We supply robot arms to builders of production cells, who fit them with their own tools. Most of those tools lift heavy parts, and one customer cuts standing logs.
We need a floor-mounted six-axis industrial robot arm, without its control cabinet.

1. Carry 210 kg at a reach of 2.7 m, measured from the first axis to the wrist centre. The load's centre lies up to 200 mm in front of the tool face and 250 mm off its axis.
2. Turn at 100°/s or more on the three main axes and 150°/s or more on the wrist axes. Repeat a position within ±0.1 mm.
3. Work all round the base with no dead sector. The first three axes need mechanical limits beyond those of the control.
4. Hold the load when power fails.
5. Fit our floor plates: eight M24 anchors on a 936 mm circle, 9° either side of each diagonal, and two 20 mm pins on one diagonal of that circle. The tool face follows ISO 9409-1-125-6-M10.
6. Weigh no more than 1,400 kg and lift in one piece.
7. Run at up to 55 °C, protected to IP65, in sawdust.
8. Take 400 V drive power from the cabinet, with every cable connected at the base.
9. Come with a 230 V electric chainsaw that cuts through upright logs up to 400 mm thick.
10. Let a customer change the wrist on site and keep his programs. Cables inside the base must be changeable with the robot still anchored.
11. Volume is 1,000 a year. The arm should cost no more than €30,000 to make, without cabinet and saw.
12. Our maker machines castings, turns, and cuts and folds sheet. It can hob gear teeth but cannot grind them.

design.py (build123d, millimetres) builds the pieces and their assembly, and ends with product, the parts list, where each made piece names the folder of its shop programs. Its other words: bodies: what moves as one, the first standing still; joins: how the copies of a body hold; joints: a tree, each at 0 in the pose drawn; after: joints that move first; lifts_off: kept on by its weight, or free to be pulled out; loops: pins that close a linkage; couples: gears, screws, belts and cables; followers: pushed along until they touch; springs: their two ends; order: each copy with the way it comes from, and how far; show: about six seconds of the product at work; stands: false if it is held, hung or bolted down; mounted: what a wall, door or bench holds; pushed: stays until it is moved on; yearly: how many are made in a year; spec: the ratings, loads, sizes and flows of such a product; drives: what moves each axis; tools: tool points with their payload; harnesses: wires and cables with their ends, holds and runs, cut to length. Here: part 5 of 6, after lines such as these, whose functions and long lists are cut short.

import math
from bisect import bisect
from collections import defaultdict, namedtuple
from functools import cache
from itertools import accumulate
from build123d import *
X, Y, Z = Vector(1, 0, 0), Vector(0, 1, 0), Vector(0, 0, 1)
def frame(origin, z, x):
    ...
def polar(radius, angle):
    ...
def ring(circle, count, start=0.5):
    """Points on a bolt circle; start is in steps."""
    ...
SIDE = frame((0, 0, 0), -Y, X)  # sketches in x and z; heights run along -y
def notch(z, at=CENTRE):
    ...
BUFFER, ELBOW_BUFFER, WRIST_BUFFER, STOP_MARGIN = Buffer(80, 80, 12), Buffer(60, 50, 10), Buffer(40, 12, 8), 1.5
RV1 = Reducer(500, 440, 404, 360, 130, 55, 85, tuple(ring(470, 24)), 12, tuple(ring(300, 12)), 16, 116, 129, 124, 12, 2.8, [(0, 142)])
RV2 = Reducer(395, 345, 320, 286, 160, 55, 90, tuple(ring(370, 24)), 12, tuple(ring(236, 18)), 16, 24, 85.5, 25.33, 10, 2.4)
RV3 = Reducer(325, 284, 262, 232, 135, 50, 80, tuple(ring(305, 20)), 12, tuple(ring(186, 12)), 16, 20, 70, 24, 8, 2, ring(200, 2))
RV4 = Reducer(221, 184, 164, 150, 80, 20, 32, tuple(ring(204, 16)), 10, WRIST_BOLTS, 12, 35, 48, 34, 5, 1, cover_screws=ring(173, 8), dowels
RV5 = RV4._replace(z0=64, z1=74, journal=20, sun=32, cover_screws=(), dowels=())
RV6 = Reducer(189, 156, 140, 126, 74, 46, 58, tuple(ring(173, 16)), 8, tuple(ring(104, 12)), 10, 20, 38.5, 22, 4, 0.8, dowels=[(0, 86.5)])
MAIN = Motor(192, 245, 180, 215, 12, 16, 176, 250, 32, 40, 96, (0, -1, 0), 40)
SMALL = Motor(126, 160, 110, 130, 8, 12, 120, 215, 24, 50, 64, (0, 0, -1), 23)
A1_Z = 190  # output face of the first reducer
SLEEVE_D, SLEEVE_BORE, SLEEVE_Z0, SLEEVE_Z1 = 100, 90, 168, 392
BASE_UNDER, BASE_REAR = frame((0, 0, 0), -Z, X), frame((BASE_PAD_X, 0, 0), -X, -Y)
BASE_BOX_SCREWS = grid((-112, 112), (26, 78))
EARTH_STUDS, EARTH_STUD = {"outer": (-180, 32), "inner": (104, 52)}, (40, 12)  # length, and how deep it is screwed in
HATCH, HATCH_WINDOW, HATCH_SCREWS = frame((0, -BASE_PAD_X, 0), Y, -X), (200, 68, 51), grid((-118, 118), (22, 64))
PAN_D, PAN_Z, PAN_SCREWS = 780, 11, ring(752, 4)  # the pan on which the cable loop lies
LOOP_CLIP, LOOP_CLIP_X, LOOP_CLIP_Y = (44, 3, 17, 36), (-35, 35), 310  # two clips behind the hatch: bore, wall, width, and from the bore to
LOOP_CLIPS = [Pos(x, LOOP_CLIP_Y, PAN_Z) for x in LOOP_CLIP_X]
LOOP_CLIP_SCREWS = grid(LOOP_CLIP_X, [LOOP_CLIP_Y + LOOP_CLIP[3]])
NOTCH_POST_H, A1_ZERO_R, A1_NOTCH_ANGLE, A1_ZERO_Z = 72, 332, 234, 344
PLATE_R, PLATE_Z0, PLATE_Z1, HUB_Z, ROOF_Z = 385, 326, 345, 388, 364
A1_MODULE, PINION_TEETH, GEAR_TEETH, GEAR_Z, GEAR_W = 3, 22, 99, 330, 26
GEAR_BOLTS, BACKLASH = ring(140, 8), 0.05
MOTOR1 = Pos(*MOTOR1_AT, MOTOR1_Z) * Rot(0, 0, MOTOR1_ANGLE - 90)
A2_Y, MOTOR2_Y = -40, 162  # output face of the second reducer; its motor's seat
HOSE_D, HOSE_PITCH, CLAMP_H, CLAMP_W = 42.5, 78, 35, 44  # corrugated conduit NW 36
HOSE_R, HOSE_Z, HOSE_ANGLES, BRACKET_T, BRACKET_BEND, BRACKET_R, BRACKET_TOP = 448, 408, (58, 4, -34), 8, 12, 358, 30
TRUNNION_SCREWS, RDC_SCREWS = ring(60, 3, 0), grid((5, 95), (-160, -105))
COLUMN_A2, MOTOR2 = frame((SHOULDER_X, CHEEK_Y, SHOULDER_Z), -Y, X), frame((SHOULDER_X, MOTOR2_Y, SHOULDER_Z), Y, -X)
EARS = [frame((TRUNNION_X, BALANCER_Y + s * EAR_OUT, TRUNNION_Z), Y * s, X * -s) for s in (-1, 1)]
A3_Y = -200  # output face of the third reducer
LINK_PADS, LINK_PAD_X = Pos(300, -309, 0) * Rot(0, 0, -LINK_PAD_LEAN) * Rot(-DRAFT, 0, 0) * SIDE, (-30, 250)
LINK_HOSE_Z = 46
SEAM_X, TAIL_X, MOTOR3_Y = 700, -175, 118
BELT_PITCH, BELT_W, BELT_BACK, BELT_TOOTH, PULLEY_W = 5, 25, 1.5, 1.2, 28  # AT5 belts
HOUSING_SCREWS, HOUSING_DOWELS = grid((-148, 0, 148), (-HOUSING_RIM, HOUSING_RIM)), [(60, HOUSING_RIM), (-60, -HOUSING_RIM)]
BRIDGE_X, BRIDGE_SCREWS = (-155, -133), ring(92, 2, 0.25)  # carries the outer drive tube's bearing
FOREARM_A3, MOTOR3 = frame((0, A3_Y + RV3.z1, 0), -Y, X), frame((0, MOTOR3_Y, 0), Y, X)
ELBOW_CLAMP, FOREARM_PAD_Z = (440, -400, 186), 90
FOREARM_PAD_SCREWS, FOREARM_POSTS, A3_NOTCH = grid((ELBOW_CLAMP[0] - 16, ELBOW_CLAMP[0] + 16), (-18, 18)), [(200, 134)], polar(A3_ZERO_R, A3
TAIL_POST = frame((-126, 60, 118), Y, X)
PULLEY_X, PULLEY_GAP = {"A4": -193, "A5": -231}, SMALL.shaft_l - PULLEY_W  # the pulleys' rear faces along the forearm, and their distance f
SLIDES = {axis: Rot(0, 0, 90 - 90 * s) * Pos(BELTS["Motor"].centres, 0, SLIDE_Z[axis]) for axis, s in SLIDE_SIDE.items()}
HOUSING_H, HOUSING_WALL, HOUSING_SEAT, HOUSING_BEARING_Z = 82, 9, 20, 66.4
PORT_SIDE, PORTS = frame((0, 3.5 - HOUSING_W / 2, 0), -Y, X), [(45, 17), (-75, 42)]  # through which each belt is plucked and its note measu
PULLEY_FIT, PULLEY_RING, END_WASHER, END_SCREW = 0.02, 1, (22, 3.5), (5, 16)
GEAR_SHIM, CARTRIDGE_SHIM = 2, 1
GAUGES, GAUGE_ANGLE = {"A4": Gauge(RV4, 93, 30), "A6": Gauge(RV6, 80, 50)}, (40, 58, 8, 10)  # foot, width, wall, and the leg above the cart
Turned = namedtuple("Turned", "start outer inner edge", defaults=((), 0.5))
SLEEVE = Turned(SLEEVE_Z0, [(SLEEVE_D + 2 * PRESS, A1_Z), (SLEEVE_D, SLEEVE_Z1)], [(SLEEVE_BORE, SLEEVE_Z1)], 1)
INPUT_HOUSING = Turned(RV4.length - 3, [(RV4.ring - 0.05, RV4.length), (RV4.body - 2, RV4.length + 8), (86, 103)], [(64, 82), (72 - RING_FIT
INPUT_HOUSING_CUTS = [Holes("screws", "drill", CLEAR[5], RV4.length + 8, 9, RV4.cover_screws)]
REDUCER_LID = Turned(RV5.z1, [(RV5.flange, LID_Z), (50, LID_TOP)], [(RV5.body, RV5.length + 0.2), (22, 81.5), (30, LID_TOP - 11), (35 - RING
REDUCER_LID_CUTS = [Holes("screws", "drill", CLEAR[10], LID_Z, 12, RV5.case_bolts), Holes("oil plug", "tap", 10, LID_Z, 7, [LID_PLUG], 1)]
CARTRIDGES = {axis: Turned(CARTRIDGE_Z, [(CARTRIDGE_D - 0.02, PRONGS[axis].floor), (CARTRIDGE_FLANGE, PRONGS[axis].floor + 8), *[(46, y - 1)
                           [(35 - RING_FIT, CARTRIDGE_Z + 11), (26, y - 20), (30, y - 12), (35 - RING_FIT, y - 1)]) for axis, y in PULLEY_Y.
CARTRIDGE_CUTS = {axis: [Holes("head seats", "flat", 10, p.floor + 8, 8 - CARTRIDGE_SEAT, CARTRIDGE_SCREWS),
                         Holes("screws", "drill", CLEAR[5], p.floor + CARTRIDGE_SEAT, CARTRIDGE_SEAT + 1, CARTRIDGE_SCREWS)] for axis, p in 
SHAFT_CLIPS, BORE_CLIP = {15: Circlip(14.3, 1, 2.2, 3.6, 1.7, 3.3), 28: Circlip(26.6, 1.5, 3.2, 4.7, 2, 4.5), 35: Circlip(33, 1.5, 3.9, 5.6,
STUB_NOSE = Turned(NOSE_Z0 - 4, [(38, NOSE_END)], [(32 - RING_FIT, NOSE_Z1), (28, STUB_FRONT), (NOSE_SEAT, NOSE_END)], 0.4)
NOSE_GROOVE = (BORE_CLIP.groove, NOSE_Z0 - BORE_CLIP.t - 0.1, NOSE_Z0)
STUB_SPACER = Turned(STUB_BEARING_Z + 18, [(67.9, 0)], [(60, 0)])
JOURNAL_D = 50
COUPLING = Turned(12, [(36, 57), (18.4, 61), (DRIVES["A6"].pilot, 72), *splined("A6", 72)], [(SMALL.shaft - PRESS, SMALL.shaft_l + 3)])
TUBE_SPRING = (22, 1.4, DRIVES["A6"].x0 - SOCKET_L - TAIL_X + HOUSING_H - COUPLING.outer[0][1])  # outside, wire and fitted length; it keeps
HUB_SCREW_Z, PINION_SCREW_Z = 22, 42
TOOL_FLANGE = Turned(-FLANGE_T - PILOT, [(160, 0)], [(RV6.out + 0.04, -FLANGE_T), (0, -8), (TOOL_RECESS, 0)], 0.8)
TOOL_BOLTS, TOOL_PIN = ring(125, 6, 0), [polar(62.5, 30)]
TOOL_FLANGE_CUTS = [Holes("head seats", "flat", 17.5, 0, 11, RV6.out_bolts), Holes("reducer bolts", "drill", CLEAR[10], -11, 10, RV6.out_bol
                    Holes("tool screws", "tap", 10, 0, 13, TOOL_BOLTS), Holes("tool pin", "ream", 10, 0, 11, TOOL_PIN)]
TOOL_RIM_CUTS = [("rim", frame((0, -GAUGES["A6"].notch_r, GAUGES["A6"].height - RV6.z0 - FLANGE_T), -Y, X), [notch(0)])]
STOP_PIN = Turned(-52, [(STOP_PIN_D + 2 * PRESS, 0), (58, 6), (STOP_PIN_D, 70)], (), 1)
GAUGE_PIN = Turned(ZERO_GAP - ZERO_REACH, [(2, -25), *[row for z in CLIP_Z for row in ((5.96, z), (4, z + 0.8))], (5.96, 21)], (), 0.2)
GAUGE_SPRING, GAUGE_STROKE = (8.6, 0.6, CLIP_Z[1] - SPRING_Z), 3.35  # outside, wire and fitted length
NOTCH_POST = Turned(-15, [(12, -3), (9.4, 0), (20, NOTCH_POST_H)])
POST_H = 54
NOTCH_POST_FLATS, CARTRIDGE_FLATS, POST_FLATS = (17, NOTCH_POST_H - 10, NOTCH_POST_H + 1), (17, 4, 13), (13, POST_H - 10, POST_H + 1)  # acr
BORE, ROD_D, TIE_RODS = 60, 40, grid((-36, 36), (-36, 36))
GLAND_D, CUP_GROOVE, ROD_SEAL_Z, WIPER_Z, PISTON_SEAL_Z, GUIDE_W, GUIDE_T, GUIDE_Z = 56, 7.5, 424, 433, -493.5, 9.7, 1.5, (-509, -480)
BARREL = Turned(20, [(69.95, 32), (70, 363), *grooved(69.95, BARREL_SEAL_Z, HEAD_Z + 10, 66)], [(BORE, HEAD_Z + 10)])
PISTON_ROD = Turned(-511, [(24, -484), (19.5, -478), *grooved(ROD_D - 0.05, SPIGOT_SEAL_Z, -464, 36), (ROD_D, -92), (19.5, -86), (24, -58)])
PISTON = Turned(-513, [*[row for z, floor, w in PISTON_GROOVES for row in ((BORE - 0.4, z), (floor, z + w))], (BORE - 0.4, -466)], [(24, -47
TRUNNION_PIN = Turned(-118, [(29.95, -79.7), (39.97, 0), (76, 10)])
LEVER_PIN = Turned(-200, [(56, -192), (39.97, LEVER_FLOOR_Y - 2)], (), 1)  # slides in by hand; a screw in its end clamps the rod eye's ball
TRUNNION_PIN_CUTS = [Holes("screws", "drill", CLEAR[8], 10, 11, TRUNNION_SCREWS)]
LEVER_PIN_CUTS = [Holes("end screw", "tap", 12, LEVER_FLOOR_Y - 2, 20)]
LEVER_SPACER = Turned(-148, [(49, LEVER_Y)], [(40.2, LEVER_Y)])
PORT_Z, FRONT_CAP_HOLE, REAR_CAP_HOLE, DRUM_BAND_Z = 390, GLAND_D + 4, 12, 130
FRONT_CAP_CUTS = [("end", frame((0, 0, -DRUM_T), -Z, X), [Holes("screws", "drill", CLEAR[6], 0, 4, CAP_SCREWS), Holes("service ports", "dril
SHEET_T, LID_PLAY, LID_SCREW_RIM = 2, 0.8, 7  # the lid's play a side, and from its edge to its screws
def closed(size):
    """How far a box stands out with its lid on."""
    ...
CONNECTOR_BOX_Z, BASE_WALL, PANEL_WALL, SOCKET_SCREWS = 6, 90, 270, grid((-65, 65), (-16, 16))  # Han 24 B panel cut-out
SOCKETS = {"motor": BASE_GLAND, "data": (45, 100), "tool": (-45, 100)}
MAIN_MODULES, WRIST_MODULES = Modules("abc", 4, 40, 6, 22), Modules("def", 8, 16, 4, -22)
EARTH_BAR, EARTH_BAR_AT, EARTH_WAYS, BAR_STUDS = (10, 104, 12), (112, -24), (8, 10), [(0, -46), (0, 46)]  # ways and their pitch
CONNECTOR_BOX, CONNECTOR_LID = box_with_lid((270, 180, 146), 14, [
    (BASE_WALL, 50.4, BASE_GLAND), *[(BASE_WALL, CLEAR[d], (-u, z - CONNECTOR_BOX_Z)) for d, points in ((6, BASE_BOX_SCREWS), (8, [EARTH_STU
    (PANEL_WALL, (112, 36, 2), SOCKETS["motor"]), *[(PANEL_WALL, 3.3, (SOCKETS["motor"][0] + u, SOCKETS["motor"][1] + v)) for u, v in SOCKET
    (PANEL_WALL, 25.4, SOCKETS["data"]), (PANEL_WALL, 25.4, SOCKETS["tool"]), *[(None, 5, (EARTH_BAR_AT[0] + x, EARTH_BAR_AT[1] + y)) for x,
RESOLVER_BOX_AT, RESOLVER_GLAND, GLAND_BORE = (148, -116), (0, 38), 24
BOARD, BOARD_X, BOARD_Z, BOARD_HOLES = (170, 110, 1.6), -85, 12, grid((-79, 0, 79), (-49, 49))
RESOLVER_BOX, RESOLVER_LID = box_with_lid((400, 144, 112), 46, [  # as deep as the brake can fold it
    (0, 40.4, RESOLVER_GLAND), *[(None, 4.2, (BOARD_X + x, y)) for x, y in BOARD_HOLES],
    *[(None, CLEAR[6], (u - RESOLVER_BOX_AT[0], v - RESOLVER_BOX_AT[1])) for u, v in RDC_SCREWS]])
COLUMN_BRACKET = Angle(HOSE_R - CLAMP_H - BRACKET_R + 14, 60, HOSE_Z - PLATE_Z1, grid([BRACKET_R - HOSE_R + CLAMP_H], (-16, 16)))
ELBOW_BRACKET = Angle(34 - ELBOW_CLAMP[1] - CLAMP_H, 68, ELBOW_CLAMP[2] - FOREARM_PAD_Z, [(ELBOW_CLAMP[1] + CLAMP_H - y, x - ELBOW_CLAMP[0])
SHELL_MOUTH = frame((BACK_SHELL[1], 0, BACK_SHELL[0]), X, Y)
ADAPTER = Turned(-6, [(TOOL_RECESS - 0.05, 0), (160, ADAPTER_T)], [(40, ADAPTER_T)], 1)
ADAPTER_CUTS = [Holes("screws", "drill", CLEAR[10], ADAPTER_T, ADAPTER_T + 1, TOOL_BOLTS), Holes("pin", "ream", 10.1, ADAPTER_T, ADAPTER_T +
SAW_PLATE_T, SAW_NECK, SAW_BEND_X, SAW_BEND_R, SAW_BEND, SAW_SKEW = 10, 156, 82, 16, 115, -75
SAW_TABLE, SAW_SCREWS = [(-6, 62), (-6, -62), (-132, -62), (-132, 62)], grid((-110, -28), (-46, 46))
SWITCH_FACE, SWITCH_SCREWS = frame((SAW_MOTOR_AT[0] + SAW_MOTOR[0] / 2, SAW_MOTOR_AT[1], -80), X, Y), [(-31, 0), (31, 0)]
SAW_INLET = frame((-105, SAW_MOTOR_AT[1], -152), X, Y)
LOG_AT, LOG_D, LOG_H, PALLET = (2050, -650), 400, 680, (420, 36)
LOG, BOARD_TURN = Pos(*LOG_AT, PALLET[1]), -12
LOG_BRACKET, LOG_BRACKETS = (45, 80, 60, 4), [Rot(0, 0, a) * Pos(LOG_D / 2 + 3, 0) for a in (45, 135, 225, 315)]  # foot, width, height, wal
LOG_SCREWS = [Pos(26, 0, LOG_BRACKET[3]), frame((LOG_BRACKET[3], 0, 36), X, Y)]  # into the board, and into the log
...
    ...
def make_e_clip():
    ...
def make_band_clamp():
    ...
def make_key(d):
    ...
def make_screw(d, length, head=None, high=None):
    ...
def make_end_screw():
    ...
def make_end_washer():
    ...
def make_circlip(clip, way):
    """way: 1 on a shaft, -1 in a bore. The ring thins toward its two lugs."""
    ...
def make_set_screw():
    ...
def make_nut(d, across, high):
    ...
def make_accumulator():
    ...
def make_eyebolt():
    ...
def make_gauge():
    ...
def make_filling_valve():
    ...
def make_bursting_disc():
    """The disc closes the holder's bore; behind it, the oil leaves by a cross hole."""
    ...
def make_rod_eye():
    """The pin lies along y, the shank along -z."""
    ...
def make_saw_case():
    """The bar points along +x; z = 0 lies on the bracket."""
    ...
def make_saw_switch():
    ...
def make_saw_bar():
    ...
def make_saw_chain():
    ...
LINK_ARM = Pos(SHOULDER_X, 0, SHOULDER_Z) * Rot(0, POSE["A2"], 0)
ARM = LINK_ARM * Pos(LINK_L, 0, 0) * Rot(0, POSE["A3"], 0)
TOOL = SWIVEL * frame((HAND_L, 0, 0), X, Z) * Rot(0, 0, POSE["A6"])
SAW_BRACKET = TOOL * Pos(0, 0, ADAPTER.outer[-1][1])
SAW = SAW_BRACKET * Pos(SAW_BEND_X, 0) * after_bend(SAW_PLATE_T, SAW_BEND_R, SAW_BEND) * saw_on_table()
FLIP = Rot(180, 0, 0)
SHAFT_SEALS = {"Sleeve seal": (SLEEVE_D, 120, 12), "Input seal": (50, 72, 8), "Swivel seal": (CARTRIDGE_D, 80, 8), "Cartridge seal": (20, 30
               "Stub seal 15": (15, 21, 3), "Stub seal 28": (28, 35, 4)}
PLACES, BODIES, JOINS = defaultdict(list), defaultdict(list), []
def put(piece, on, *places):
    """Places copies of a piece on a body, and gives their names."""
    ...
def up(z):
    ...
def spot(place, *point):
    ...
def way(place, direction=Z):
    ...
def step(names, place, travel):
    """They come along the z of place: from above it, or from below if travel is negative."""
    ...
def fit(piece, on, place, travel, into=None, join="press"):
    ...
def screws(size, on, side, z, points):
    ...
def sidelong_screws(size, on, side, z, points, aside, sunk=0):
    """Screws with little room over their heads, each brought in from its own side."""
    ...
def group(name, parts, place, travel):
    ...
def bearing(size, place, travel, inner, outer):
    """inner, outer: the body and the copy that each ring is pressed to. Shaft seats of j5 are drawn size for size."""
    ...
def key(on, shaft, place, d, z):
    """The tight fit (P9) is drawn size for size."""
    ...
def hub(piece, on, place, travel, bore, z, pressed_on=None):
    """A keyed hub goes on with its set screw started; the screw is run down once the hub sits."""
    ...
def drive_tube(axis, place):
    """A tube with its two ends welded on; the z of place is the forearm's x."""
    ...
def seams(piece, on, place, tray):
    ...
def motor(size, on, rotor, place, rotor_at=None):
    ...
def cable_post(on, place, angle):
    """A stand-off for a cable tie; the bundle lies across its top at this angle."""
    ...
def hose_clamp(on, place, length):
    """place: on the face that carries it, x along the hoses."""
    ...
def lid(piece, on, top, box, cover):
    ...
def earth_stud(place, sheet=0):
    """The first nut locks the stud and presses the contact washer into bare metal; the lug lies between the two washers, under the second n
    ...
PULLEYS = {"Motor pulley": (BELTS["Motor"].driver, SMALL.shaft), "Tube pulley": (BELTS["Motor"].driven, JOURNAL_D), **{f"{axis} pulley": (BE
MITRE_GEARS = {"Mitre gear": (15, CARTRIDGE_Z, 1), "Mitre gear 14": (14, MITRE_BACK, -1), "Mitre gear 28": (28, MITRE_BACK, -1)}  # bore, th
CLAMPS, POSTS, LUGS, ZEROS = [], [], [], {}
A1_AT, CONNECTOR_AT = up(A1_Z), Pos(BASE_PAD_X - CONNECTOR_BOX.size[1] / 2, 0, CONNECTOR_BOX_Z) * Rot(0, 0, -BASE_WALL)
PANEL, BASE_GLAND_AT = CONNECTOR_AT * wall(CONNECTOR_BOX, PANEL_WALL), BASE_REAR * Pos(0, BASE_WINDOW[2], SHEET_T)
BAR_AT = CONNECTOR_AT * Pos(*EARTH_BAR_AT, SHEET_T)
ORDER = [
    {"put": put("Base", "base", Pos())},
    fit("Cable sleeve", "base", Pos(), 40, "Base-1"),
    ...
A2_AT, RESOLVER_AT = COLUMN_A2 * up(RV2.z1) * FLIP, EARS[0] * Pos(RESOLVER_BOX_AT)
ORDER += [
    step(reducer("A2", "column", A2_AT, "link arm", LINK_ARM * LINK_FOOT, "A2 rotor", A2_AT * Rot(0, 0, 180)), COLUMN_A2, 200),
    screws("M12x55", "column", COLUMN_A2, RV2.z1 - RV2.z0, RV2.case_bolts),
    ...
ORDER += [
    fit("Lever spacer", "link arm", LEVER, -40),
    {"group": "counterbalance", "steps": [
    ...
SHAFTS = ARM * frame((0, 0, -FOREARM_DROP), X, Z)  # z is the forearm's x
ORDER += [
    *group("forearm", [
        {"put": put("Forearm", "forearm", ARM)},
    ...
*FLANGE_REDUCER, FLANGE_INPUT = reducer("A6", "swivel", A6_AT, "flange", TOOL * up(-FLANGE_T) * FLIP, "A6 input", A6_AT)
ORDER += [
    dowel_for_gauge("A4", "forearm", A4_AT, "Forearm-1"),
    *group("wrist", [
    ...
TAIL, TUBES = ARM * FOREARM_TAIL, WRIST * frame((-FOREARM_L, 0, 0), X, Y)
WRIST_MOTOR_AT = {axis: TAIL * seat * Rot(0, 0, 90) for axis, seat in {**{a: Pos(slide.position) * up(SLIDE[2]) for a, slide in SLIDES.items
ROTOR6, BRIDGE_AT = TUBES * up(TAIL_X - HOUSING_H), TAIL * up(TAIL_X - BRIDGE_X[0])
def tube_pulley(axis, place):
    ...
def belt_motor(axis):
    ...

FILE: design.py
ORDER += [
    *group("outer tube", [
        *drive_tube("A4", SHAFTS),
        bearing("61911", SHAFTS * up(BRIDGE_X[0]), -60, ("A4 tube", "A4 tube journal-1"), ("forearm", "Forearm-1")),
        key("A4 tube", "A4 tube journal-1", SHAFTS, JOURNAL_D, PULLEY_X["A4"] + PULLEY_W / 2)], SHAFTS, -820),
    step(put("Bearing washer", "forearm", *[BRIDGE_AT * Pos(p) for p in BRIDGE_SCREWS]), TAIL, 40),
    screws("M6x12", "forearm", BRIDGE_AT, 1.6, BRIDGE_SCREWS),
    *tube_pulley("A4", SHAFTS),
    *group("middle tube", [*drive_tube("A5", TUBES), key("A5 tube", "A5 tube journal-1", TUBES, JOURNAL_D, PULLEY_X["A5"] + PULLEY_W / 2)], SHAFTS, -800),
    *tube_pulley("A5", TUBES),
    *[fit(pin, "forearm", TAIL * frame((*p, -10), Z, Z.cross(Vector(p))), 20, "Forearm-1") for pin, p in zip(("Dowel 8x20", "Diamond pin"), HOUSING_DOWELS)],
    fit("Belt housing", "forearm", TAIL, 90),
    screws("M8x35", "forearm", TAIL, HOUSING_SEAT, HOUSING_SCREWS),
    bearing("61909", TAIL * up(HOUSING_BEARING_Z), 30, ("A5 tube", "A5 tube journal-1"), ("forearm", "Belt housing-1")),
    *group("inner tube", drive_tube("A6", TUBES), SHAFTS, -830),
    *[s for axis in SLIDES for s in belt_motor(axis)],
    *group("A6 motor", [  # the inner tube rides on the pilots of its coupling and of the wrist's stub
        {"put": motor("Wrist", "forearm", "A6 tube", WRIST_MOTOR_AT["A6"], ROTOR6 * FLIP)},
        *hub("Coupling", "A6 tube", ROTOR6, 50, SMALL.shaft, HUB_SCREW_Z, "Wrist motor rotor-3"),
        fit("Tube spring", "A6 tube", ROTOR6 * up(COUPLING.outer[0][1]), 45)], TAIL, 100),
    screws("M8x25", "forearm", WRIST_MOTOR_AT["A6"], SMALL.flange, ring(SMALL.circle, 4)),
    *[fit("Blanking plug", "forearm", TAIL * PORT_SIDE * Pos(p), 14) for p in PORTS],
    *[cable_post("forearm", ARM * Pos(x, 0, z), 155) for x, z in FOREARM_POSTS],
    cable_post("forearm", ARM * TAIL_POST, 145)]

# Saw, hose clamps, boxes and the work
GLAND_AT, BOARD_AT = RESOLVER_AT * wall(RESOLVER_BOX, 0) * Pos(RESOLVER_GLAND), RESOLVER_AT * Pos(BOARD_X, 0, BOARD_Z)
RESOLVER_TOP = RESOLVER_AT * up(closed(RESOLVER_BOX.size)) * FLIP
ELBOW_BRACKET_AT = ARM * Pos(ELBOW_CLAMP[0], ELBOW_CLAMP[1] + CLAMP_H, FOREARM_PAD_Z) * Rot(0, 0, -90)
SAW_SOCKET = ELBOW_BRACKET_AT * Pos(ELBOW_BRACKET.sockets[0]) * FLIP
SHELL_AT = ELBOW_BRACKET_AT * Pos(*ELBOW_BRACKET.sockets[0], BRACKET_T)
ORDER += [
    fit("Dowel 10x24", "flange", TOOL * Pos(*TOOL_PIN[0], -10), 20, "Tool flange-1"),
    fit("Saw adapter", "flange", TOOL, 30),
    fit("Saw bracket", "flange", SAW_BRACKET, 30),
    step(put("Washer M10", "flange", *[SAW_BRACKET * Pos(*p, SAW_PLATE_T) for p in TOOL_BOLTS]), SAW_BRACKET, 10),
    screws("M10x40", "flange", SAW_BRACKET, SAW_PLATE_T + 2, TOOL_BOLTS),
    {"put": [name for part in ("case", "bar", "chain") for name in put(f"Saw {part}", "flange", SAW)], "from": way(SAW), "travel": 200},
    screws("M8x25", "flange", SAW * FLIP, SAW_PLATE_T, SAW_SCREWS),
    step(put("Saw switch box", "flange", SAW), SAW * SWITCH_FACE, 30),
    screws("M5x16", "flange", SAW * SWITCH_FACE, 4, SWITCH_SCREWS)]
for angle in HOSE_ANGLES:
    place = Rot(0, 0, angle) * Pos(HOSE_R - CLAMP_H, 0, PLATE_Z1)
    ORDER += [fit("Column hose bracket", "column", place, 10), screws("M8x20", "column", place, BRACKET_T, COLUMN_BRACKET.holes),
              *hose_clamp("column", place * frame((0, 0, COLUMN_BRACKET.clamp), X, -Y), 80)]
for x in LINK_PAD_X:
    ORDER += hose_clamp("link arm", LINK_ARM * LINK_PADS * Pos(x, LINK_HOSE_Z), 80)
ORDER += [
    fit("Elbow hose bracket", "forearm", ELBOW_BRACKET_AT, 20),
    screws("M8x25", "forearm", ELBOW_BRACKET_AT, BRACKET_T, ELBOW_BRACKET.holes),
    *hose_clamp("forearm", ELBOW_BRACKET_AT * clamp_seat(ELBOW_BRACKET), 80),
    fit("Saw socket", "forearm", SAW_SOCKET, 24),
    fit("Back shell", "forearm", SHELL_AT, 14),
    cable_post("forearm", ELBOW_BRACKET_AT * Pos(*ELBOW_BRACKET.posts[0], BRACKET_T), 210),
    *group("connector box", [
        {"put": put("Connector box", "base", CONNECTOR_AT)},
        seams("Connector box", "base", CONNECTOR_AT, CONNECTOR_BOX),
        *[fit("Clinch stud", "base", BAR_AT * Pos(*p, -SHEET_T), -24, "Connector box-1") for p in BAR_STUDS],
        fit("Earth bar", "base", BAR_AT, 24),
        *[fit("Nut M5", "base", BAR_AT * Pos(*p, EARTH_BAR[2]), 10) for p in BAR_STUDS],
        fit("Cable gland M50", "base", BASE_GLAND_AT, 20),
        fit("Lock nut M50", "base", BASE_GLAND_AT * up(-SHEET_T) * FLIP, 16),
        fit("Motor socket", "base", PANEL * Pos(SOCKETS["motor"]), 30),
        screws("ST4.2x9.5", "base", PANEL * Pos(SOCKETS["motor"]), 4, SOCKET_SCREWS),
        *[s for name in ("data", "tool") for s in (fit(f"{name.title()} socket", "base", PANEL * Pos(SOCKETS[name]), 20), fit("Lock nut M25", "base", PANEL * Pos(*SOCKETS[name], -SHEET_T) * FLIP, 16))]], BASE_REAR, 50),
    *sidelong_screws("M6x12", "base", BASE_REAR, SHEET_T, BASE_BOX_SCREWS, lambda p: Y * CONNECTOR_BOX.size[2], 8),
    *earth_stud(BASE_REAR * Pos(EARTH_STUDS["outer"])),
    *earth_stud(BASE_REAR * Pos(EARTH_STUDS["inner"]), SHEET_T),
    *[{"put": put("Loop clip", "base", place), "path": [[0, 0, 14], [0, 150, 0]]} for place in LOOP_CLIPS],
    *sidelong_screws("M6x12", "base", Pos(), PAN_Z + 2, LOOP_CLIP_SCREWS, lambda p: Y * 100, 8),
    *group("resolver box", [
        {"put": put("Resolver box", "column", RESOLVER_AT)},
        seams("Resolver box", "column", RESOLVER_AT, RESOLVER_BOX),
        *[fit("Standoff", "column", RESOLVER_AT * Pos(BOARD_X + x, y), -16, "Resolver box-1") for x, y in BOARD_HOLES]], SIDE, 40),
    screws("M6x12", "column", EARS[0], SHEET_T, RDC_SCREWS),
    fit("Resolver board", "column", BOARD_AT, RESOLVER_BOX.size[2]),
    screws("M3x8", "column", BOARD_AT, BOARD[2], BOARD_HOLES),
    fit("Cable gland", "column", GLAND_AT, 20),
    fit("Lock nut M40", "column", GLAND_AT * up(-SHEET_T) * FLIP, 16),
    *lid("Connector box lid", "base", CONNECTOR_AT * up(closed(CONNECTOR_BOX.size)) * FLIP, CONNECTOR_BOX, CONNECTOR_LID),
    *lid("Resolver box lid", "column", RESOLVER_TOP, RESOLVER_BOX, RESOLVER_LID),
    fit("Hatch cover", "base", HATCH, 20),
    screws("M6x12", "base", HATCH, SHEET_T, HATCH_SCREWS),
    fit("Log board", "base", Pos(LOG_AT) * Rot(0, 0, BOARD_TURN), 50),
    {"put": put("Log", "base", LOG), "from": [*way(SAW, X)[:2], 0], "travel": 450}]
for place in [LOG * Rot(0, 0, BOARD_TURN) * at for at in LOG_BRACKETS]:
    ORDER += [{"put": put("Log bracket", "base", place), "from": way(place, X), "travel": 20},
              *[fit("Wood screw", "base", place * at, 31) for at in LOG_SCREWS]]


# ---------------------------------------------------------------- wiring
# Supplies, all from the controller's cabinet:
#   400 V from six inverters, 20 A (52 A for a second at peak torque) to each main motor and 8 A (16 A) to each wrist motor: motor socket, cores U, V, W and PE of each motor's cable
#   24 V, 1.2 A from each inverter's brake output: the two other cores of that cable; the cabinet's stop circuit cuts inverters and brakes
#   24 V, 0.5 A for the resolver board: data socket, with the RS-485 pair; the board excites and reads each resolver and winding sensor
#   230 V, 10 A for the saw, switched and fused in the cabinet: tool socket, through the second hose to the socket on the elbow bracket
# Motor socket, by module and contact; the contacts not named stay empty:
#   a, b, c (40 A): 1, 2, 3 are U, V, W of A1, A2, A3
#   d, e, f (16 A): 1, 2, 3 are U, V, W of A4, A5, A6; 5, 6 the brake (+, -) of A1, A2, A3; 7, 8 the brake of A4, A5, A6
# Earth: the six motors' PE cores and the leading PE contact on the motor socket's frame end on the earth bar, which 10 mm2 joins to the inner stud in the base
# Screens: the drain wire of each signal cable ends on the last pin of its plug on the board, whose mounting screws lead it into the box

DATA_NETS = ["+24V", "GND", "RS485_A", "RS485_B"]
SIGNAL_COLOURS = ["white", "brown", "green", "yellow", "grey", "pink", "blue", "red"]
MOTORS = {1: ("Main motor housing-1", MOTOR1, MAIN), 2: ("Main motor housing-2", MOTOR2, MAIN), 3: ("Main motor housing-3", ARM * MOTOR3, MAIN),
          **{axis: (f"Wrist motor housing-{axis - 3}", WRIST_MOTOR_AT[f"A{axis}"], SMALL) for axis in (4, 5, 6)}}


def resolver_nets(axis):
    return ["EXC", "GND", f"SIN{axis}_P", f"SIN{axis}_N", f"COS{axis}_P", f"COS{axis}_N", f"TEMP{axis}", "GND"]


def end(on, by, place, **more):
    return {"on": on, "by": by, "at": spot(place, 0, 0, 0), "out": way(place), **more}


def tie(post, bundle, aside=0):
    return {"tie": f"Cable post-{post}", "at": spot(POSTS[post - 1], 0, aside, POST_H + bundle / 2), "along": way(POSTS[post - 1], X)}


def led(place, *points):
    return [spot(place, *p) for p in points]


def hose(*via):
    return {"via": list(via), "cover": "conduit 36"}


def braid(*via):
    return {"via": list(via), "cover": "braid"}


def motor_cores(axis):
    """Net, size in mm2, colour and amps."""
    mm2, amps = (6, 20) if axis < 4 else (1.5, 8)
    return [(f"U{axis}", mm2, "black", amps), (f"V{axis}", mm2, "brown", amps), (f"W{axis}", mm2, "grey", amps), ("PE", mm2, "green-yellow", 0),
            (f"BRAKE+{axis}", 1.5, "red", 1.2), (f"BRAKE-{axis}", 1.5, "blue", 1.2)]


def motor_cable(axis):
    cores = motor_cores(axis)
    return {"kind": f"6x{cores[0][1]} screened robot cable 600 V", "from": "jackets", "to": f"motor {axis}",
            "cores": [[net, str(6 * axis - 6 + pin), str(pin), f"{colour} {mm2} mm2", amps] for pin, (net, mm2, colour, amps) in enumerate(cores, 1)]}


def contacts(modules, axis, pins):
    return [f"motor socket {modules.places}.{modules.places[(axis - 1) % 3]}{pin}" for pin in pins]


def motor_terminals(axis):
    """Where U, V, W, PE and the two brake cores end."""
    modules, brake = (MAIN_MODULES, (5, 6)) if axis < 4 else (WRIST_MODULES, (7, 8))
    return [*contacts(modules, axis, (1, 2, 3)), f"earth bar.{axis}", *contacts(WRIST_MODULES, axis, brake)]


def motor_tails(axis):
    """The cores beyond the end of the jacket, in the connector box."""
    return [[net, f"jackets.{pin}", terminal, f"{mm2} mm2 {colour} 600 V", amps]
            for pin, ((net, mm2, colour, amps), terminal) in enumerate(zip(motor_cores(axis), motor_terminals(axis)), 6 * axis - 5)]


def signal_cable(start, finish, nets, amps):
    cores = [*zip(nets, SIGNAL_COLOURS), ("SCREEN", "black")]
    return {"kind": f"{len(nets)}x0.25 screened robot cable, twisted pairs, with drain wire", "from": start, "to": finish,
            "cores": [[net, str(pin), str(pin), colour, amps * (net in nets)] for pin, (net, colour) in enumerate(cores, 1)]}


def behind_panel(name, depth):
    return PANEL * Pos(*SOCKETS[name], -depth) * FLIP


# The sockets stand in the connector box's fixed wall and are wired through its open top; the gland is tightened after that
# The cores part behind the motor socket, and each group of its modules takes those that suit its contacts
ENDS = {**{f"motor socket {m.places}": end("Connector box-1", f"heavy-duty {len(m.places) * m.contacts}", behind_panel("motor", 18) * Pos(m.x, 0),
                                           drawn="Motor socket-1", fitted_in_place=True, amps=m.amps, mm2=m.mm2) for m in (MAIN_MODULES, WRIST_MODULES)},
        "data socket": end("Connector box-1", "M23 8", behind_panel("data", 12), drawn="Data socket-1", fitted_in_place=True),
        "tool socket": end("Connector box-1", "M23 3", behind_panel("tool", 12), drawn="Tool socket-1", fitted_in_place=True),
        "jackets": {"by": "strip", "at": spot(BASE_GLAND_AT, 0, 0, 70), "along": way(BASE_GLAND_AT)},
        "earth bar": end("Earth bar-1", "ferrule", BAR_AT * frame((-EARTH_BAR[0] / 2, 0, EARTH_BAR[2] / 2), -X, Y), row=way(BAR_AT, Y), pitch=EARTH_WAYS[1]),
        "earth stud": {"on": "Earth stud-2", "by": "ring M8", "at": spot(LUGS[1], 0, 0, 0), "out": way(LUGS[1], Vector(polar(1, 150))), "row": way(LUGS[1])},
        "saw socket": end("Elbow hose bracket-1", "M23 3", SHELL_AT * up(10), drawn="Saw socket-1", fitted_in_place=True),
        **{f"J{k}": {"board": "Resolver board-1", "ref": f"J{k}", "keyed": "numbered, and tied at its own length"} for k in range(1, 8)}}
for axis, (housing, place, size) in MOTORS.items():
    for name, plug, socket in zip(("motor", "resolver"), (f"M{size.socket} 6", "M23 9"), sockets(size)):
        ENDS[f"{name} {axis}"] = end(housing, plug, place * socket, keyed="coded insert and axis label")

HOLDS = {"panel": {"by": "Cable gland M50-1", "at": spot(BASE_GLAND_AT, 0, 0, 12), "along": way(BASE_GLAND_AT)},
         "fork": {"at": [0, -15, SLEEVE_Z1 - 20], "along": [0, 0, 1]},
         **{f"clip {k}": {"by": f"Loop clip-{k}", "at": spot(place, 0, 0, LOOP_CLIP[0] / 2 + LOOP_CLIP[1]), "along": way(place, X)} for k, place in enumerate(LOOP_CLIPS, 1)},
         "column": tie(1, 42), "side": tie(2, 22), "forearm": tie(3, 27, 9), "elbow": tie(3, 12, -14), "tail": tie(4, 24), "bracket": tie(5, 9),
         "shell": {"by": "Back shell-1", "at": spot(SHELL_AT * SHELL_MOUTH, 0, 0, -7), "along": way(SHELL_AT, -X)},
         "gland": {"by": "Cable gland-1", "at": spot(GLAND_AT, 0, 0, 11), "along": way(GLAND_AT, -Z)}}
for k, (clamp, place) in enumerate(CLAMPS, 1):
    for name, side in (("a", -1), ("b", 1)):
        HOLDS[f"{name}{k}"] = {"by": clamp, "at": spot(place, 0, side * HOSE_PITCH / 2, 0), "along": way(place, X)}

CLAMP_STEP = LINK_PAD_X[1] - LINK_PAD_X[0] + 1
RUNS = [
    ["panel", 58, "jackets", 96, "motor socket abc"], ["jackets", 96, "motor socket def"], ["jackets", 140, "earth bar"], ["earth bar", 160, "earth stud"], ["data socket", 185, "panel"], ["tool socket", 185, "panel"],
    braid("panel", 575, [-310, 50, 42], [-255, 185, 36], [-160, 290, 36], "clip 1", LOOP_CLIP_X[1] - LOOP_CLIP_X[0], "clip 2"),
    {"via": ["clip 2", 1540, [230, 240, 36], [345, 30, 34], [290, -205, 34], [90, -265, 38], [5, -105, 62], [0, -15, 200], "fork"], "cover": "spiral"},
    braid("fork", 245, [10, 55, 458], "column"),
    ["motor 1", 310, [40, 20, 530], "fork"],
    ["resolver 1", 365, [70, 70, 585], [104, -10, 490], "side"],
    ["column", 475, [26, 245, 462], [80, 325, 470], [200, 335, 490], "motor 2"],
    ["column", 505, [30, 240, 470], [80, 335, 510], [200, 360, 560], "resolver 2"],
    braid("fork", 245, [30, 0, 445], [90, -30, 455], "side"),
    braid("side", 530, [100, -290, 440], [75, -410, 480], "gland"),
    *[["gland", length, f"J{k}"] for k, length in enumerate((305, 300, 305, 270, 275, 270, 420), 1)],
    braid("column", 410, [26, 260, 452], [65, 360, 447], [160, 402, 447], "a1"),
    braid("column", 430, [20, 260, 430], [62, 362, 390], [160, 402, 370], "b1"),
    hose("a1", 426, [*polar(HOSE_R, 31), HOSE_Z + HOSE_PITCH / 2], "a2", 299, "a3", 900, [250, -365, 470], [195, -400, 600], [370, -345, 770], "a4", CLAMP_STEP, "a5",
         1330, *led(LINK_ARM, (930, -428, 20), (1130, -450, 50), (1400, -440, 0)), "a6"),
    hose("b1", 426, [*polar(HOSE_R, 31), HOSE_Z - HOSE_PITCH / 2], "b2", 299, "b3", 1100, [220, -385, 395], [115, -400, 600], [320, -345, 830], "b4", CLAMP_STEP, "b5",
         1475, *led(LINK_ARM, (930, -428, 75), (1130, -440, 160), (1350, -420, 205), (1520, -400, 50)), "b6"),
    braid("a6", 720, *led(ARM, (550, -345, 150), (545, -215, 170), (400, -95, 190)), "forearm"),
    ["b6", 780, *led(ARM, (570, -345, 228), (570, -200, 225), (410, -70, 205)), "elbow", 440, *led(ARM, (120, 85, 205), (110, 200, 260)), "motor 3"],
    ["forearm", 440, *led(ARM, (130, 80, 215), (110, 235, 220)), "resolver 3"],
    braid("forearm", 380, *led(ARM, (60, 65, 195), (-50, 120, 170)), "tail"),
    *[["tail", length, f"{name} {axis}"] for axis, lengths in ((4, (190, 185)), (5, (440, 400)), (6, (310, 280))) for name, length in zip(("motor", "resolver"), lengths)],
    ["b6", 220, *led(ARM, (520, -395, 210), (505, -365, 175)), "bracket", 84, "shell", 63, "saw socket"]]
SAW_CORES = [["L", "1", "1", "brown", 10], ["N", "2", "2", "blue", 10], ["PE", "3", "3", "green-yellow", 0]]
HARNESSES = [{
    "name": "Cable set", "after": "Lock nut M40-1", "ends": ENDS, "holds": HOLDS, "runs": RUNS,
    "wires": [*[wire for axis in MOTORS for wire in motor_tails(axis)],
              ["PE", "motor socket abc.PE", "earth bar.7", "6 mm2 green-yellow 600 V"], ["PE", "earth bar.8", "earth stud.1", "10 mm2 green-yellow"]],
    "cables": [*[motor_cable(axis) for axis in MOTORS], *[signal_cable(f"J{axis}", f"resolver {axis}", resolver_nets(axis), 0.05) for axis in MOTORS],
               signal_cable("data socket", "J7", DATA_NETS, 0.5),
               {"kind": "3x2.5 robot cable 600 V", "from": "tool socket", "to": "saw socket", "cores": SAW_CORES}]}, {
    "name": "Saw lead",
    "ends": {"plug": end("Saw socket-1", "M23 3", SAW_SOCKET * up(32)), "saw": end("Saw switch box-1", "lead", SAW * SAW_INLET)},
    "runs": [["plug", 930, [1810, -215, 1130], [1930, -255, 950], [2055, -320, 805], [2220, -400, 740], [2345, -440, 795], "saw"]],
    "cables": [{"kind": "3x1.5 retractile spiral robot cable 600 V, 930 closed, 2800 drawn out", "d": 22, "from": "plug", "to": "saw", "cores": SAW_CORES}]}]


def copies(piece, shape):
    return [place * shape for place in PLACES[piece]]


if __name__ == "__main__":
    assembly = Compound(children=[
        *copies("Base", make_base()),  # Base
        *copies("Cable sleeve", make_turned(SLEEVE)),  # Cable sleeve
        *copies("Stop ring", make_stop_ring()),  # Stop ring
        *copies("Stop buffer", make_buffer(BUFFER)),  # Stop buffer
        *copies("Notch post", make_turned(NOTCH_POST, [notch(NOTCH_POST_H)], flats(*NOTCH_POST_FLATS))),  # Notch post
        *copies("Base band", make_base_band()),  # Base band
        *copies("Screw M6x12", make_screw(6, 12)),  # Screw M6x12
        *copies("Drain pipe", make_drain_pipe()),  # Drain pipe
        *copies("Port plug", make_screw(10, 7, (14, 5), 3)),  # Port plug
        *copies("A1 reducer case", make_reducer_case(RV1)),  # A1 reducer case
        *copies("A1 reducer bearing", make_reducer_bearing(RV1)),  # A1 reducer bearing
        *copies("A1 reducer lip seal", make_reducer_seal(RV1)),  # A1 reducer lip seal
        *copies("A1 reducer O-ring", make_o_ring(RV1.body - 1.6, 2)),  # A1 reducer O-ring
        *copies("A1 reducer carrier", make_reducer_carrier(RV1)),  # A1 reducer carrier
        *copies("A1 reducer front disc", make_cycloid_disc(RV1, 1)),  # A1 reducer front disc
        *copies("A1 reducer rear disc", make_cycloid_disc(RV1, -1)),  # A1 reducer rear disc
        *copies("A1 reducer crank", make_reducer_crank(RV1)),  # A1 reducer crank
        *copies("A1 reducer input bearing", make_input_bearing(RV1)),  # A1 reducer input bearing
        *copies("A1 reducer input gear", make_reducer_input(RV1, [(158, GEAR_Z - A1_Z), (115.96, GEAR_Z - A1_Z + 10)], [rod(SLEEVE_D + 4, 0, 200), *rods(8, 128, 141, GEAR_BOLTS)])),  # A1 reducer input gear
        *copies("Centre gear", make_centre_gear()),  # Centre gear

        *copies("Screw M8x25", make_screw(8, 25)),  # Screw M8x25
        *copies("Column", make_column()),  # Column
        *copies("Sleeve seal", make_shaft_seal(*SHAFT_SEALS["Sleeve seal"])),  # Sleeve seal
        *copies("Screw M12x50", make_screw(12, 50)),  # Screw M12x50
        *copies("Screw M16x50", make_screw(16, 50)),  # Screw M16x50
        *copies("Cable post", make_cable_post()),  # Cable post
        *copies("Main motor housing", make_motor_housing(MAIN)),  # Main motor housing
        *copies("Main motor stator", make_motor_stator(MAIN)),  # Main motor stator
        *copies("Main motor brake", make_motor_brake(MAIN)),  # Main motor brake
        *copies("Main motor resolver", make_ring(72, 40, 0.88 * MAIN.length, 0.95 * MAIN.length)),  # Main motor resolver
        *copies("Main motor bearing", make_ring(MAIN.shaft + 32, MAIN.shaft + 3.05, 0, 0.08 * MAIN.length - 3)),  # Main motor bearing
        *copies("Main motor rotor", make_motor_rotor(MAIN)),  # Main motor rotor
        *copies("Motor pinion", make_motor_pinion()),  # Motor pinion
        *copies("Set screw", make_set_screw()),  # Set screw
        *copies("Screw M12x30", make_screw(12, 30)),  # Screw M12x30
        *copies("Oil plug", make_screw(18, 12, (23, 8), 4)),  # Oil plug
        *copies("Eyebolt", make_eyebolt()),  # Eyebolt
        *copies("Zero cartridge", make_zero_cartridge()),  # Zero cartridge
        *copies("Gauge spring", make_spring(*GAUGE_SPRING)),  # Gauge spring
        *copies("Gauge pin", make_turned(GAUGE_PIN)),  # Gauge pin
        *copies("E-clip", make_e_clip()),  # E-clip
        *copies("Cartridge cap", make_turned(Turned(-7, [(20, 2)], [(16, 0)]))),  # Cartridge cap
        *copies("A2 reducer case", make_reducer_case(RV2)),  # A2 reducer case
        *copies("A2 reducer bearing", make_reducer_bearing(RV2)),  # A2 reducer bearing
        *copies("A2 reducer lip seal", make_reducer_seal(RV2)),  # A2 reducer lip seal
        *copies("A2 reducer O-ring", make_o_ring(RV2.body - 1.6, 2)),  # A2 reducer O-ring
        *copies("A2 reducer carrier", make_reducer_carrier(RV2)),  # A2 reducer carrier
        *copies("A2 reducer front disc", make_cycloid_disc(RV2, 1)),  # A2 reducer front disc
        *copies("A2 reducer rear disc", make_cycloid_disc(RV2, -1)),  # A2 reducer rear disc
        *copies("A2 reducer crank", make_reducer_crank(RV2)),  # A2 reducer crank
        *copies("A2 reducer input bearing", make_input_bearing(RV2)),  # A2 reducer input bearing
        *copies("A2 reducer input gear", make_keyed_input(RV2, MOTOR2_Y - A2_Y)),  # A2 reducer input gear
        *copies("Screw M12x55", make_screw(12, 55)),  # Screw M12x55
        *copies("Input seal", make_shaft_seal(*SHAFT_SEALS["Input seal"])),  # Input seal
        *copies("Link arm", make_link_arm()),  # Link arm
        *copies("Stop pin", make_turned(STOP_PIN)),  # Stop pin
        *copies("Screw M16x60", make_screw(16, 60)),  # Screw M16x60
        *copies("Lever spacer", make_turned(LEVER_SPACER)),  # Lever spacer
        *copies("Cylinder head", make_cylinder_head()),  # Cylinder head
        *copies("Gland", make_gland()),  # Gland
        *copies("Rod seal", make_u_cup(ROD_D + 10, ROD_D, 7)),  # Rod seal
        *copies("Rod wiper", make_u_cup(ROD_D + 10, ROD_D, 5)),  # Rod wiper
        *copies("Gland seal", make_o_ring(53.5, 2.5)),  # Gland seal
        *copies("Piston rod", make_turned(PISTON_ROD)),  # Piston rod
        *copies("Spigot seal", make_o_ring(37.5, 2.5)),  # Spigot seal
        *copies("Piston", make_turned(PISTON)),  # Piston
        *copies("Piston seal", make_u_cup(BORE - 10, BORE, 7)),  # Piston seal
        *copies("Guide ring", make_ring(BORE - 0.06, BORE - 2 * GUIDE_T, 0, GUIDE_W)),  # Guide ring
        *copies("Cylinder barrel", make_turned(BARREL)),  # Cylinder barrel
        *copies("Barrel seal", make_o_ring(67.5, 2.5)),  # Barrel seal
        *copies("Tie rod", make_turned(Turned(-430, [(12, 0)]))),  # Tie rod
        *copies("Accumulator", make_accumulator()),  # Accumulator
        *copies("Trunnion block", make_trunnion_block()),  # Trunnion block
        *copies("Nut M12", make_nut(12, 18, 10.8)),  # Nut M12
        *copies("Trunnion bush", make_ring(34, 30, 0, 40)),  # Trunnion bush
        *copies("Breather", make_screw(10, 7, (13, 5), 8)),  # Breather
        *copies("Bursting disc", make_bursting_disc()),  # Bursting disc
        *copies("Drum front cap", make_drum_cap(FRONT_CAP_HOLE, FRONT_CAP_CUTS)),  # Drum front cap
        *copies("Pressure gauge", make_gauge()),  # Pressure gauge
        *copies("Filling valve", make_filling_valve()),  # Filling valve
        *copies("Drum shell", make_drum_shell()),  # Drum shell
        *copies("Drum rear cap", make_drum_cap(REAR_CAP_HOLE)),  # Drum rear cap
        *copies("Drum band", make_band_clamp()),  # Drum band
        *copies("Screw ST4.2x9.5", make_screw(4.2, 9.5, (8, 3), 3.2)),  # Screw ST4.2x9.5
        *copies("Rod eye", make_rod_eye()),  # Rod eye
        *copies("Rod eye ball", make_ring(61.9, 40, -22, 22)),  # Rod eye ball
        *copies("Trunnion pin", make_turned(TRUNNION_PIN, TRUNNION_PIN_CUTS)),  # Trunnion pin
        *copies("Lever pin", make_turned(LEVER_PIN, LEVER_PIN_CUTS)),  # Lever pin
        *copies("Forearm", make_forearm()),  # Forearm
        *copies("A3 reducer case", make_reducer_case(RV3)),  # A3 reducer case
        *copies("A3 reducer bearing", make_reducer_bearing(RV3)),  # A3 reducer bearing
        *copies("A3 reducer lip seal", make_reducer_seal(RV3)),  # A3 reducer lip seal
        *copies("A3 reducer O-ring", make_o_ring(RV3.body - 1.6, 2)),  # A3 reducer O-ring
        *copies("A3 reducer carrier", make_reducer_carrier(RV3)),  # A3 reducer carrier
        *copies("A3 reducer front disc", make_cycloid_disc(RV3, 1)),  # A3 reducer front disc
        *copies("A3 reducer rear disc", make_cycloid_disc(RV3, -1)),  # A3 reducer rear disc
        *copies("A3 reducer crank", make_reducer_crank(RV3)),  # A3 reducer crank
        *copies("A3 reducer input bearing", make_input_bearing(RV3)),  # A3 reducer input bearing
        *copies("A3 reducer input gear", make_keyed_input(RV3, MOTOR3_Y - A3_Y)),  # A3 reducer input gear
        *copies("Elbow buffer", make_buffer(ELBOW_BUFFER)),  # Elbow buffer
        *copies("Wrist buffer", make_buffer(WRIST_BUFFER)),  # Wrist buffer
        *copies("Screw M16x55", make_screw(16, 55)),  # Screw M16x55
        *copies("Wrist body", make_wrist_body()),  # Wrist body
        *copies("Wrist diamond pin", make_turned(Turned(0, [(10.04, 12), (9.94, 24)]), less=flats(4, 12, 25))),  # Wrist diamond pin
        *copies("Swivel housing", make_swivel_housing()),  # Swivel housing
        *copies("Swivel seal", make_shaft_seal(*SHAFT_SEALS["Swivel seal"])),  # Swivel seal
        *copies("Bearing 6012 inner", make_bearing_ring("6012", inner=True)),  # Bearing 6012 inner
        *copies("Bearing 6012 outer", make_bearing_ring("6012", inner=False)),  # Bearing 6012 outer
        *copies("A6 reducer case", make_reducer_case(RV6)),  # A6 reducer case
        *copies("A6 reducer bearing", make_reducer_bearing(RV6)),  # A6 reducer bearing
        *copies("A6 reducer lip seal", make_reducer_seal(RV6)),  # A6 reducer lip seal
        *copies("A6 reducer O-ring", make_o_ring(RV6.body - 1.6, 2)),  # A6 reducer O-ring
        *copies("A6 reducer carrier", make_reducer_carrier(RV6)),  # A6 reducer carrier
        *copies("A6 reducer front disc", make_cycloid_disc(RV6, 1)),  # A6 reducer front disc
        *copies("A6 reducer rear disc", make_cycloid_disc(RV6, -1)),  # A6 reducer rear disc
        *copies("A6 reducer crank", make_reducer_crank(RV6)),  # A6 reducer crank
        *copies("A6 reducer input bearing", make_input_bearing(RV6)),  # A6 reducer input bearing
        *copies("A6 reducer input gear", make_flange_input()),  # A6 reducer input gear
        *copies("Bearing 6207 inner", make_bearing_ring("6207", inner=True)),  # Bearing 6207 inner
        *copies("Bearing 6207 outer", make_bearing_ring("6207", inner=False)),  # Bearing 6207 outer
        *copies("Key 5x5x20", make_key(15)),  # Key 5x5x20
        *copies("Mitre gear 14", make_mitre_gear(*MITRE_GEARS["Mitre gear 14"])),  # Mitre gear 14
        *copies("Screw M8x30", make_screw(8, 30)),  # Screw M8x30
        *copies("A6 gauge bracket", make_gauge_bracket(GAUGES["A6"])),  # A6 gauge bracket
        *copies("Screw M8x35", make_screw(8, 35)),  # Screw M8x35
        *copies("Tool flange", make_turned(TOOL_FLANGE, TOOL_FLANGE_CUTS, across=TOOL_RIM_CUTS)),  # Tool flange
        *copies("Screw M10x25", make_screw(10, 25)),  # Screw M10x25
        *copies("A5 reducer case", make_reducer_case(RV5)),  # A5 reducer case
        *copies("A5 reducer bearing", make_reducer_bearing(RV5)),  # A5 reducer bearing
        *copies("A5 reducer lip seal", make_reducer_seal(RV5)),  # A5 reducer lip seal
        *copies("A5 reducer O-ring", make_o_ring(RV5.body - 1.6, 2)),  # A5 reducer O-ring
        *copies("A5 reducer carrier", make_reducer_carrier(RV5)),  # A5 reducer carrier
        *copies("A5 reducer front disc", make_cycloid_disc(RV5, 1)),  # A5 reducer front disc
        *copies("A5 reducer rear disc", make_cycloid_disc(RV5, -1)),  # A5 reducer rear disc
        *copies("A5 reducer crank", make_reducer_crank(RV5)),  # A5 reducer crank
        *copies("A5 reducer input bearing", make_input_bearing(RV5)),  # A5 reducer input bearing
        *copies("A5 reducer input gear", make_bend_input()),  # A5 reducer input gear
        *copies("Screw M12x90", make_screw(12, 90)),  # Screw M12x90
        *copies("Reducer lid", make_turned(REDUCER_LID, REDUCER_LID_CUTS)),  # Reducer lid
        *copies("Bearing 6202 inner", make_bearing_ring("6202", inner=True)),  # Bearing 6202 inner
        *copies("Bearing 6202 outer", make_bearing_ring("6202", inner=False)),  # Bearing 6202 outer
        *copies("Screw M10x40", make_screw(10, 40)),  # Screw M10x40
        *copies("A5 pulley", make_pulley(*PULLEYS["A5 pulley"])),  # A5 pulley
        *copies("A5 stub", make_stub("A5")),  # A5 stub
        *copies("Needle bearing 15", make_ring(21, 15.04, 0, 12)),  # Needle bearing 15
        *copies("Stub seal 15", make_shaft_seal(*SHAFT_SEALS["Stub seal 15"])),  # Stub seal 15
        *copies("Bearing 63-28 inner", make_bearing_ring("63-28", inner=True)),  # Bearing 63-28 inner
        *copies("Bearing 63-28 outer", make_bearing_ring("63-28", inner=False)),  # Bearing 63-28 outer
        *copies("Key 8x5x20", make_key(28)),  # Key 8x5x20
        *copies("Mitre gear 28", make_mitre_gear(*MITRE_GEARS["Mitre gear 28"])),  # Mitre gear 28
        *copies("A6 stub", make_stub("A6")),  # A6 stub
        *copies("Stub nose", make_turned(STUB_NOSE, less=[rod(*NOSE_GROOVE)])),  # Stub nose
        *copies("Shaft circlip 15", make_circlip(SHAFT_CLIPS[15], 1)),  # Shaft circlip 15
        *copies("Shaft circlip 28", make_circlip(SHAFT_CLIPS[28], 1)),  # Shaft circlip 28
        *copies("Shaft circlip 35", make_circlip(SHAFT_CLIPS[35], 1)),  # Shaft circlip 35
        *copies("Bore circlip", make_circlip(BORE_CLIP, -1)),  # Bore circlip
        *copies("Bearing 6002 inner", make_bearing_ring("6002", inner=True)),  # Bearing 6002 inner
        *copies("Bearing 6002 outer", make_bearing_ring("6002", inner=False)),  # Bearing 6002 outer
        *copies("Shim pack 14", make_ring(20, 14.1, 0, GEAR_SHIM)),  # Shim pack 14
        *copies("Shim pack 28", make_ring(40, 28.1, 0, GEAR_SHIM)),  # Shim pack 28
        *copies("Cartridge shim", make_cartridge_shim()),  # Cartridge shim
        *copies("Pulley ring", make_ring(21, 15.1, 0, PULLEY_RING)),  # Pulley ring
        *copies("End washer", make_end_washer()),  # End washer
        *copies("End screw", make_end_screw()),  # End screw
        *copies("Gauge dowel", make_gauge_dowel()),  # Gauge dowel
        *copies("Stub spacer", make_turned(STUB_SPACER)),  # Stub spacer
        *copies("A5 bearing cartridge", make_turned(CARTRIDGES["A5"], CARTRIDGE_CUTS["A5"])),  # A5 bearing cartridge
        *copies("Cartridge seal", make_shaft_seal(*SHAFT_SEALS["Cartridge seal"])),  # Cartridge seal
        *copies("A5 cross shaft", make_cross_shaft("A5")),  # A5 cross shaft
        *copies("Mitre gear", make_mitre_gear(*MITRE_GEARS["Mitre gear"])),  # Mitre gear
        *copies("Screw M5x16", make_screw(5, 16)),  # Screw M5x16
        *copies("A5 belt", make_belt("A5")),  # A5 belt
        *copies("A6 bearing cartridge", make_turned(CARTRIDGES["A6"], CARTRIDGE_CUTS["A6"])),  # A6 bearing cartridge
        *copies("A6 cross shaft", make_cross_shaft("A6")),  # A6 cross shaft
        *copies("A6 pulley", make_pulley(*PULLEYS["A6 pulley"])),  # A6 pulley
        *copies("A6 belt", make_belt("A6")),  # A6 belt
        *copies("Belt tensioner", make_belt_tensioner()),  # Belt tensioner
        *copies("A5 belt cover", make_belt_cover("A5")),  # A5 belt cover
        *copies("A6 belt cover", make_belt_cover("A6")),  # A6 belt cover
        *copies("A4 reducer case", make_reducer_case(RV4)),  # A4 reducer case
        *copies("A4 reducer bearing", make_reducer_bearing(RV4)),  # A4 reducer bearing
        *copies("A4 reducer lip seal", make_reducer_seal(RV4)),  # A4 reducer lip seal
        *copies("A4 reducer O-ring", make_o_ring(RV4.body - 1.6, 2)),  # A4 reducer O-ring
        *copies("A4 reducer carrier", make_reducer_carrier(RV4)),  # A4 reducer carrier
        *copies("A4 reducer front disc", make_cycloid_disc(RV4, 1)),  # A4 reducer front disc
        *copies("A4 reducer rear disc", make_cycloid_disc(RV4, -1)),  # A4 reducer rear disc
        *copies("A4 reducer crank", make_reducer_crank(RV4)),  # A4 reducer crank
        *copies("A4 reducer input bearing", make_input_bearing(RV4)),  # A4 reducer input bearing
        *copies("A4 reducer input gear", make_roll_input()),  # A4 reducer input gear
        *copies("Needle bearing 28", make_ring(35, 28.04, 0, 16)),  # Needle bearing 28
        *copies("Stub seal 28", make_shaft_seal(*SHAFT_SEALS["Stub seal 28"])),  # Stub seal 28
        *copies("Wrist input housing", make_turned(INPUT_HOUSING, INPUT_HOUSING_CUTS)),  # Wrist input housing
        *copies("Bearing 61910 inner", make_bearing_ring("61910", inner=True)),  # Bearing 61910 inner
        *copies("Bearing 61910 outer", make_bearing_ring("61910", inner=False)),  # Bearing 61910 outer
        *copies("Screw M10x35", make_screw(10, 35)),  # Screw M10x35
        *copies("A4 gauge bracket", make_gauge_bracket(GAUGES["A4"])),  # A4 gauge bracket
        *copies("A4 drive tube", make_drive_tube("A4")),  # A4 drive tube
        *copies("A4 tube socket", make_tube_socket("A4")),  # A4 tube socket
        *copies("A4 tube journal", make_tube_journal("A4")),  # A4 tube journal
        *copies("Bearing 61911 inner", make_bearing_ring("61911", inner=True)),  # Bearing 61911 inner
        *copies("Bearing 61911 outer", make_bearing_ring("61911", inner=False)),  # Bearing 61911 outer
        *copies("Key 14x6x25", make_key(JOURNAL_D)),  # Key 14x6x25
        *copies("Bearing washer", make_ring(18, 6.4, 0, 1.6)),  # Bearing washer
        *copies("Tube pulley", make_pulley(*PULLEYS["Tube pulley"])),  # Tube pulley
        *copies("Motor belt", make_belt("Motor")),  # Motor belt
        *copies("A5 drive tube", make_drive_tube("A5")),  # A5 drive tube
        *copies("A5 tube socket", make_tube_socket("A5")),  # A5 tube socket
        *copies("A5 tube journal", make_tube_journal("A5")),  # A5 tube journal
        *copies("Dowel 8x20", make_turned(Turned(0, [(8, 20)]))),  # Dowel 8x20
        *copies("Diamond pin", make_turned(Turned(0, [(8.04, 10), (7.9, 20)]), less=flats(6, 10, 21))),  # Diamond pin
        *copies("Belt housing", make_belt_housing()),  # Belt housing
        *copies("Bearing 61909 inner", make_bearing_ring("61909", inner=True)),  # Bearing 61909 inner
        *copies("Bearing 61909 outer", make_bearing_ring("61909", inner=False)),  # Bearing 61909 outer
        *copies("A6 drive tube", make_drive_tube("A6")),  # A6 drive tube
        *copies("A6 tube socket", make_tube_socket("A6")),  # A6 tube socket
        *copies("Tube spring", make_spring(*TUBE_SPRING)),  # Tube spring
        *copies("Wrist motor housing", make_motor_housing(SMALL)),  # Wrist motor housing
        *copies("Wrist motor stator", make_motor_stator(SMALL)),  # Wrist motor stator
        *copies("Wrist motor brake", make_motor_brake(SMALL)),  # Wrist motor brake
        *copies("Wrist motor resolver", make_ring(72, 40, 0.88 * SMALL.length, 0.95 * SMALL.length)),  # Wrist motor resolver
        *copies("Wrist motor bearing", make_ring(SMALL.shaft + 32, SMALL.shaft + 3.05, 0, 0.08 * SMALL.length - 3)),  # Wrist motor bearing
        *copies("Wrist motor rotor", make_motor_rotor(SMALL)),  # Wrist motor rotor
        *copies("Motor slide", make_motor_slide()),  # Motor slide
        *copies("Screw M8x20", make_screw(8, 20)),  # Screw M8x20
        *copies("Motor pulley", make_pulley(*PULLEYS["Motor pulley"])),  # Motor pulley
        *copies("Washer M8", make_ring(16, 8.4, 0, 1.6)),  # Washer M8
        *copies("Screw M6x25", make_screw(6, 25)),  # Screw M6x25
        *copies("Coupling", make_coupling()),  # Coupling
        *copies("Blanking plug", make_screw(25, 8, (29, 10), 4)),  # Blanking plug
        *copies("Dowel 10x24", make_turned(Turned(0, [(10, 24)]))),  # Dowel 10x24
        *copies("Saw adapter", make_turned(ADAPTER, ADAPTER_CUTS)),  # Saw adapter
        *copies("Saw bracket", make_saw_bracket()),  # Saw bracket
        *copies("Washer M10", make_ring(20, 10.5, 0, 2)),  # Washer M10
        *copies("Saw case", make_saw_case()),  # Saw case
        *copies("Saw bar", make_saw_bar()),  # Saw bar
        *copies("Saw chain", make_saw_chain()),  # Saw chain
        *copies("Saw switch box", make_saw_switch()),  # Saw switch box
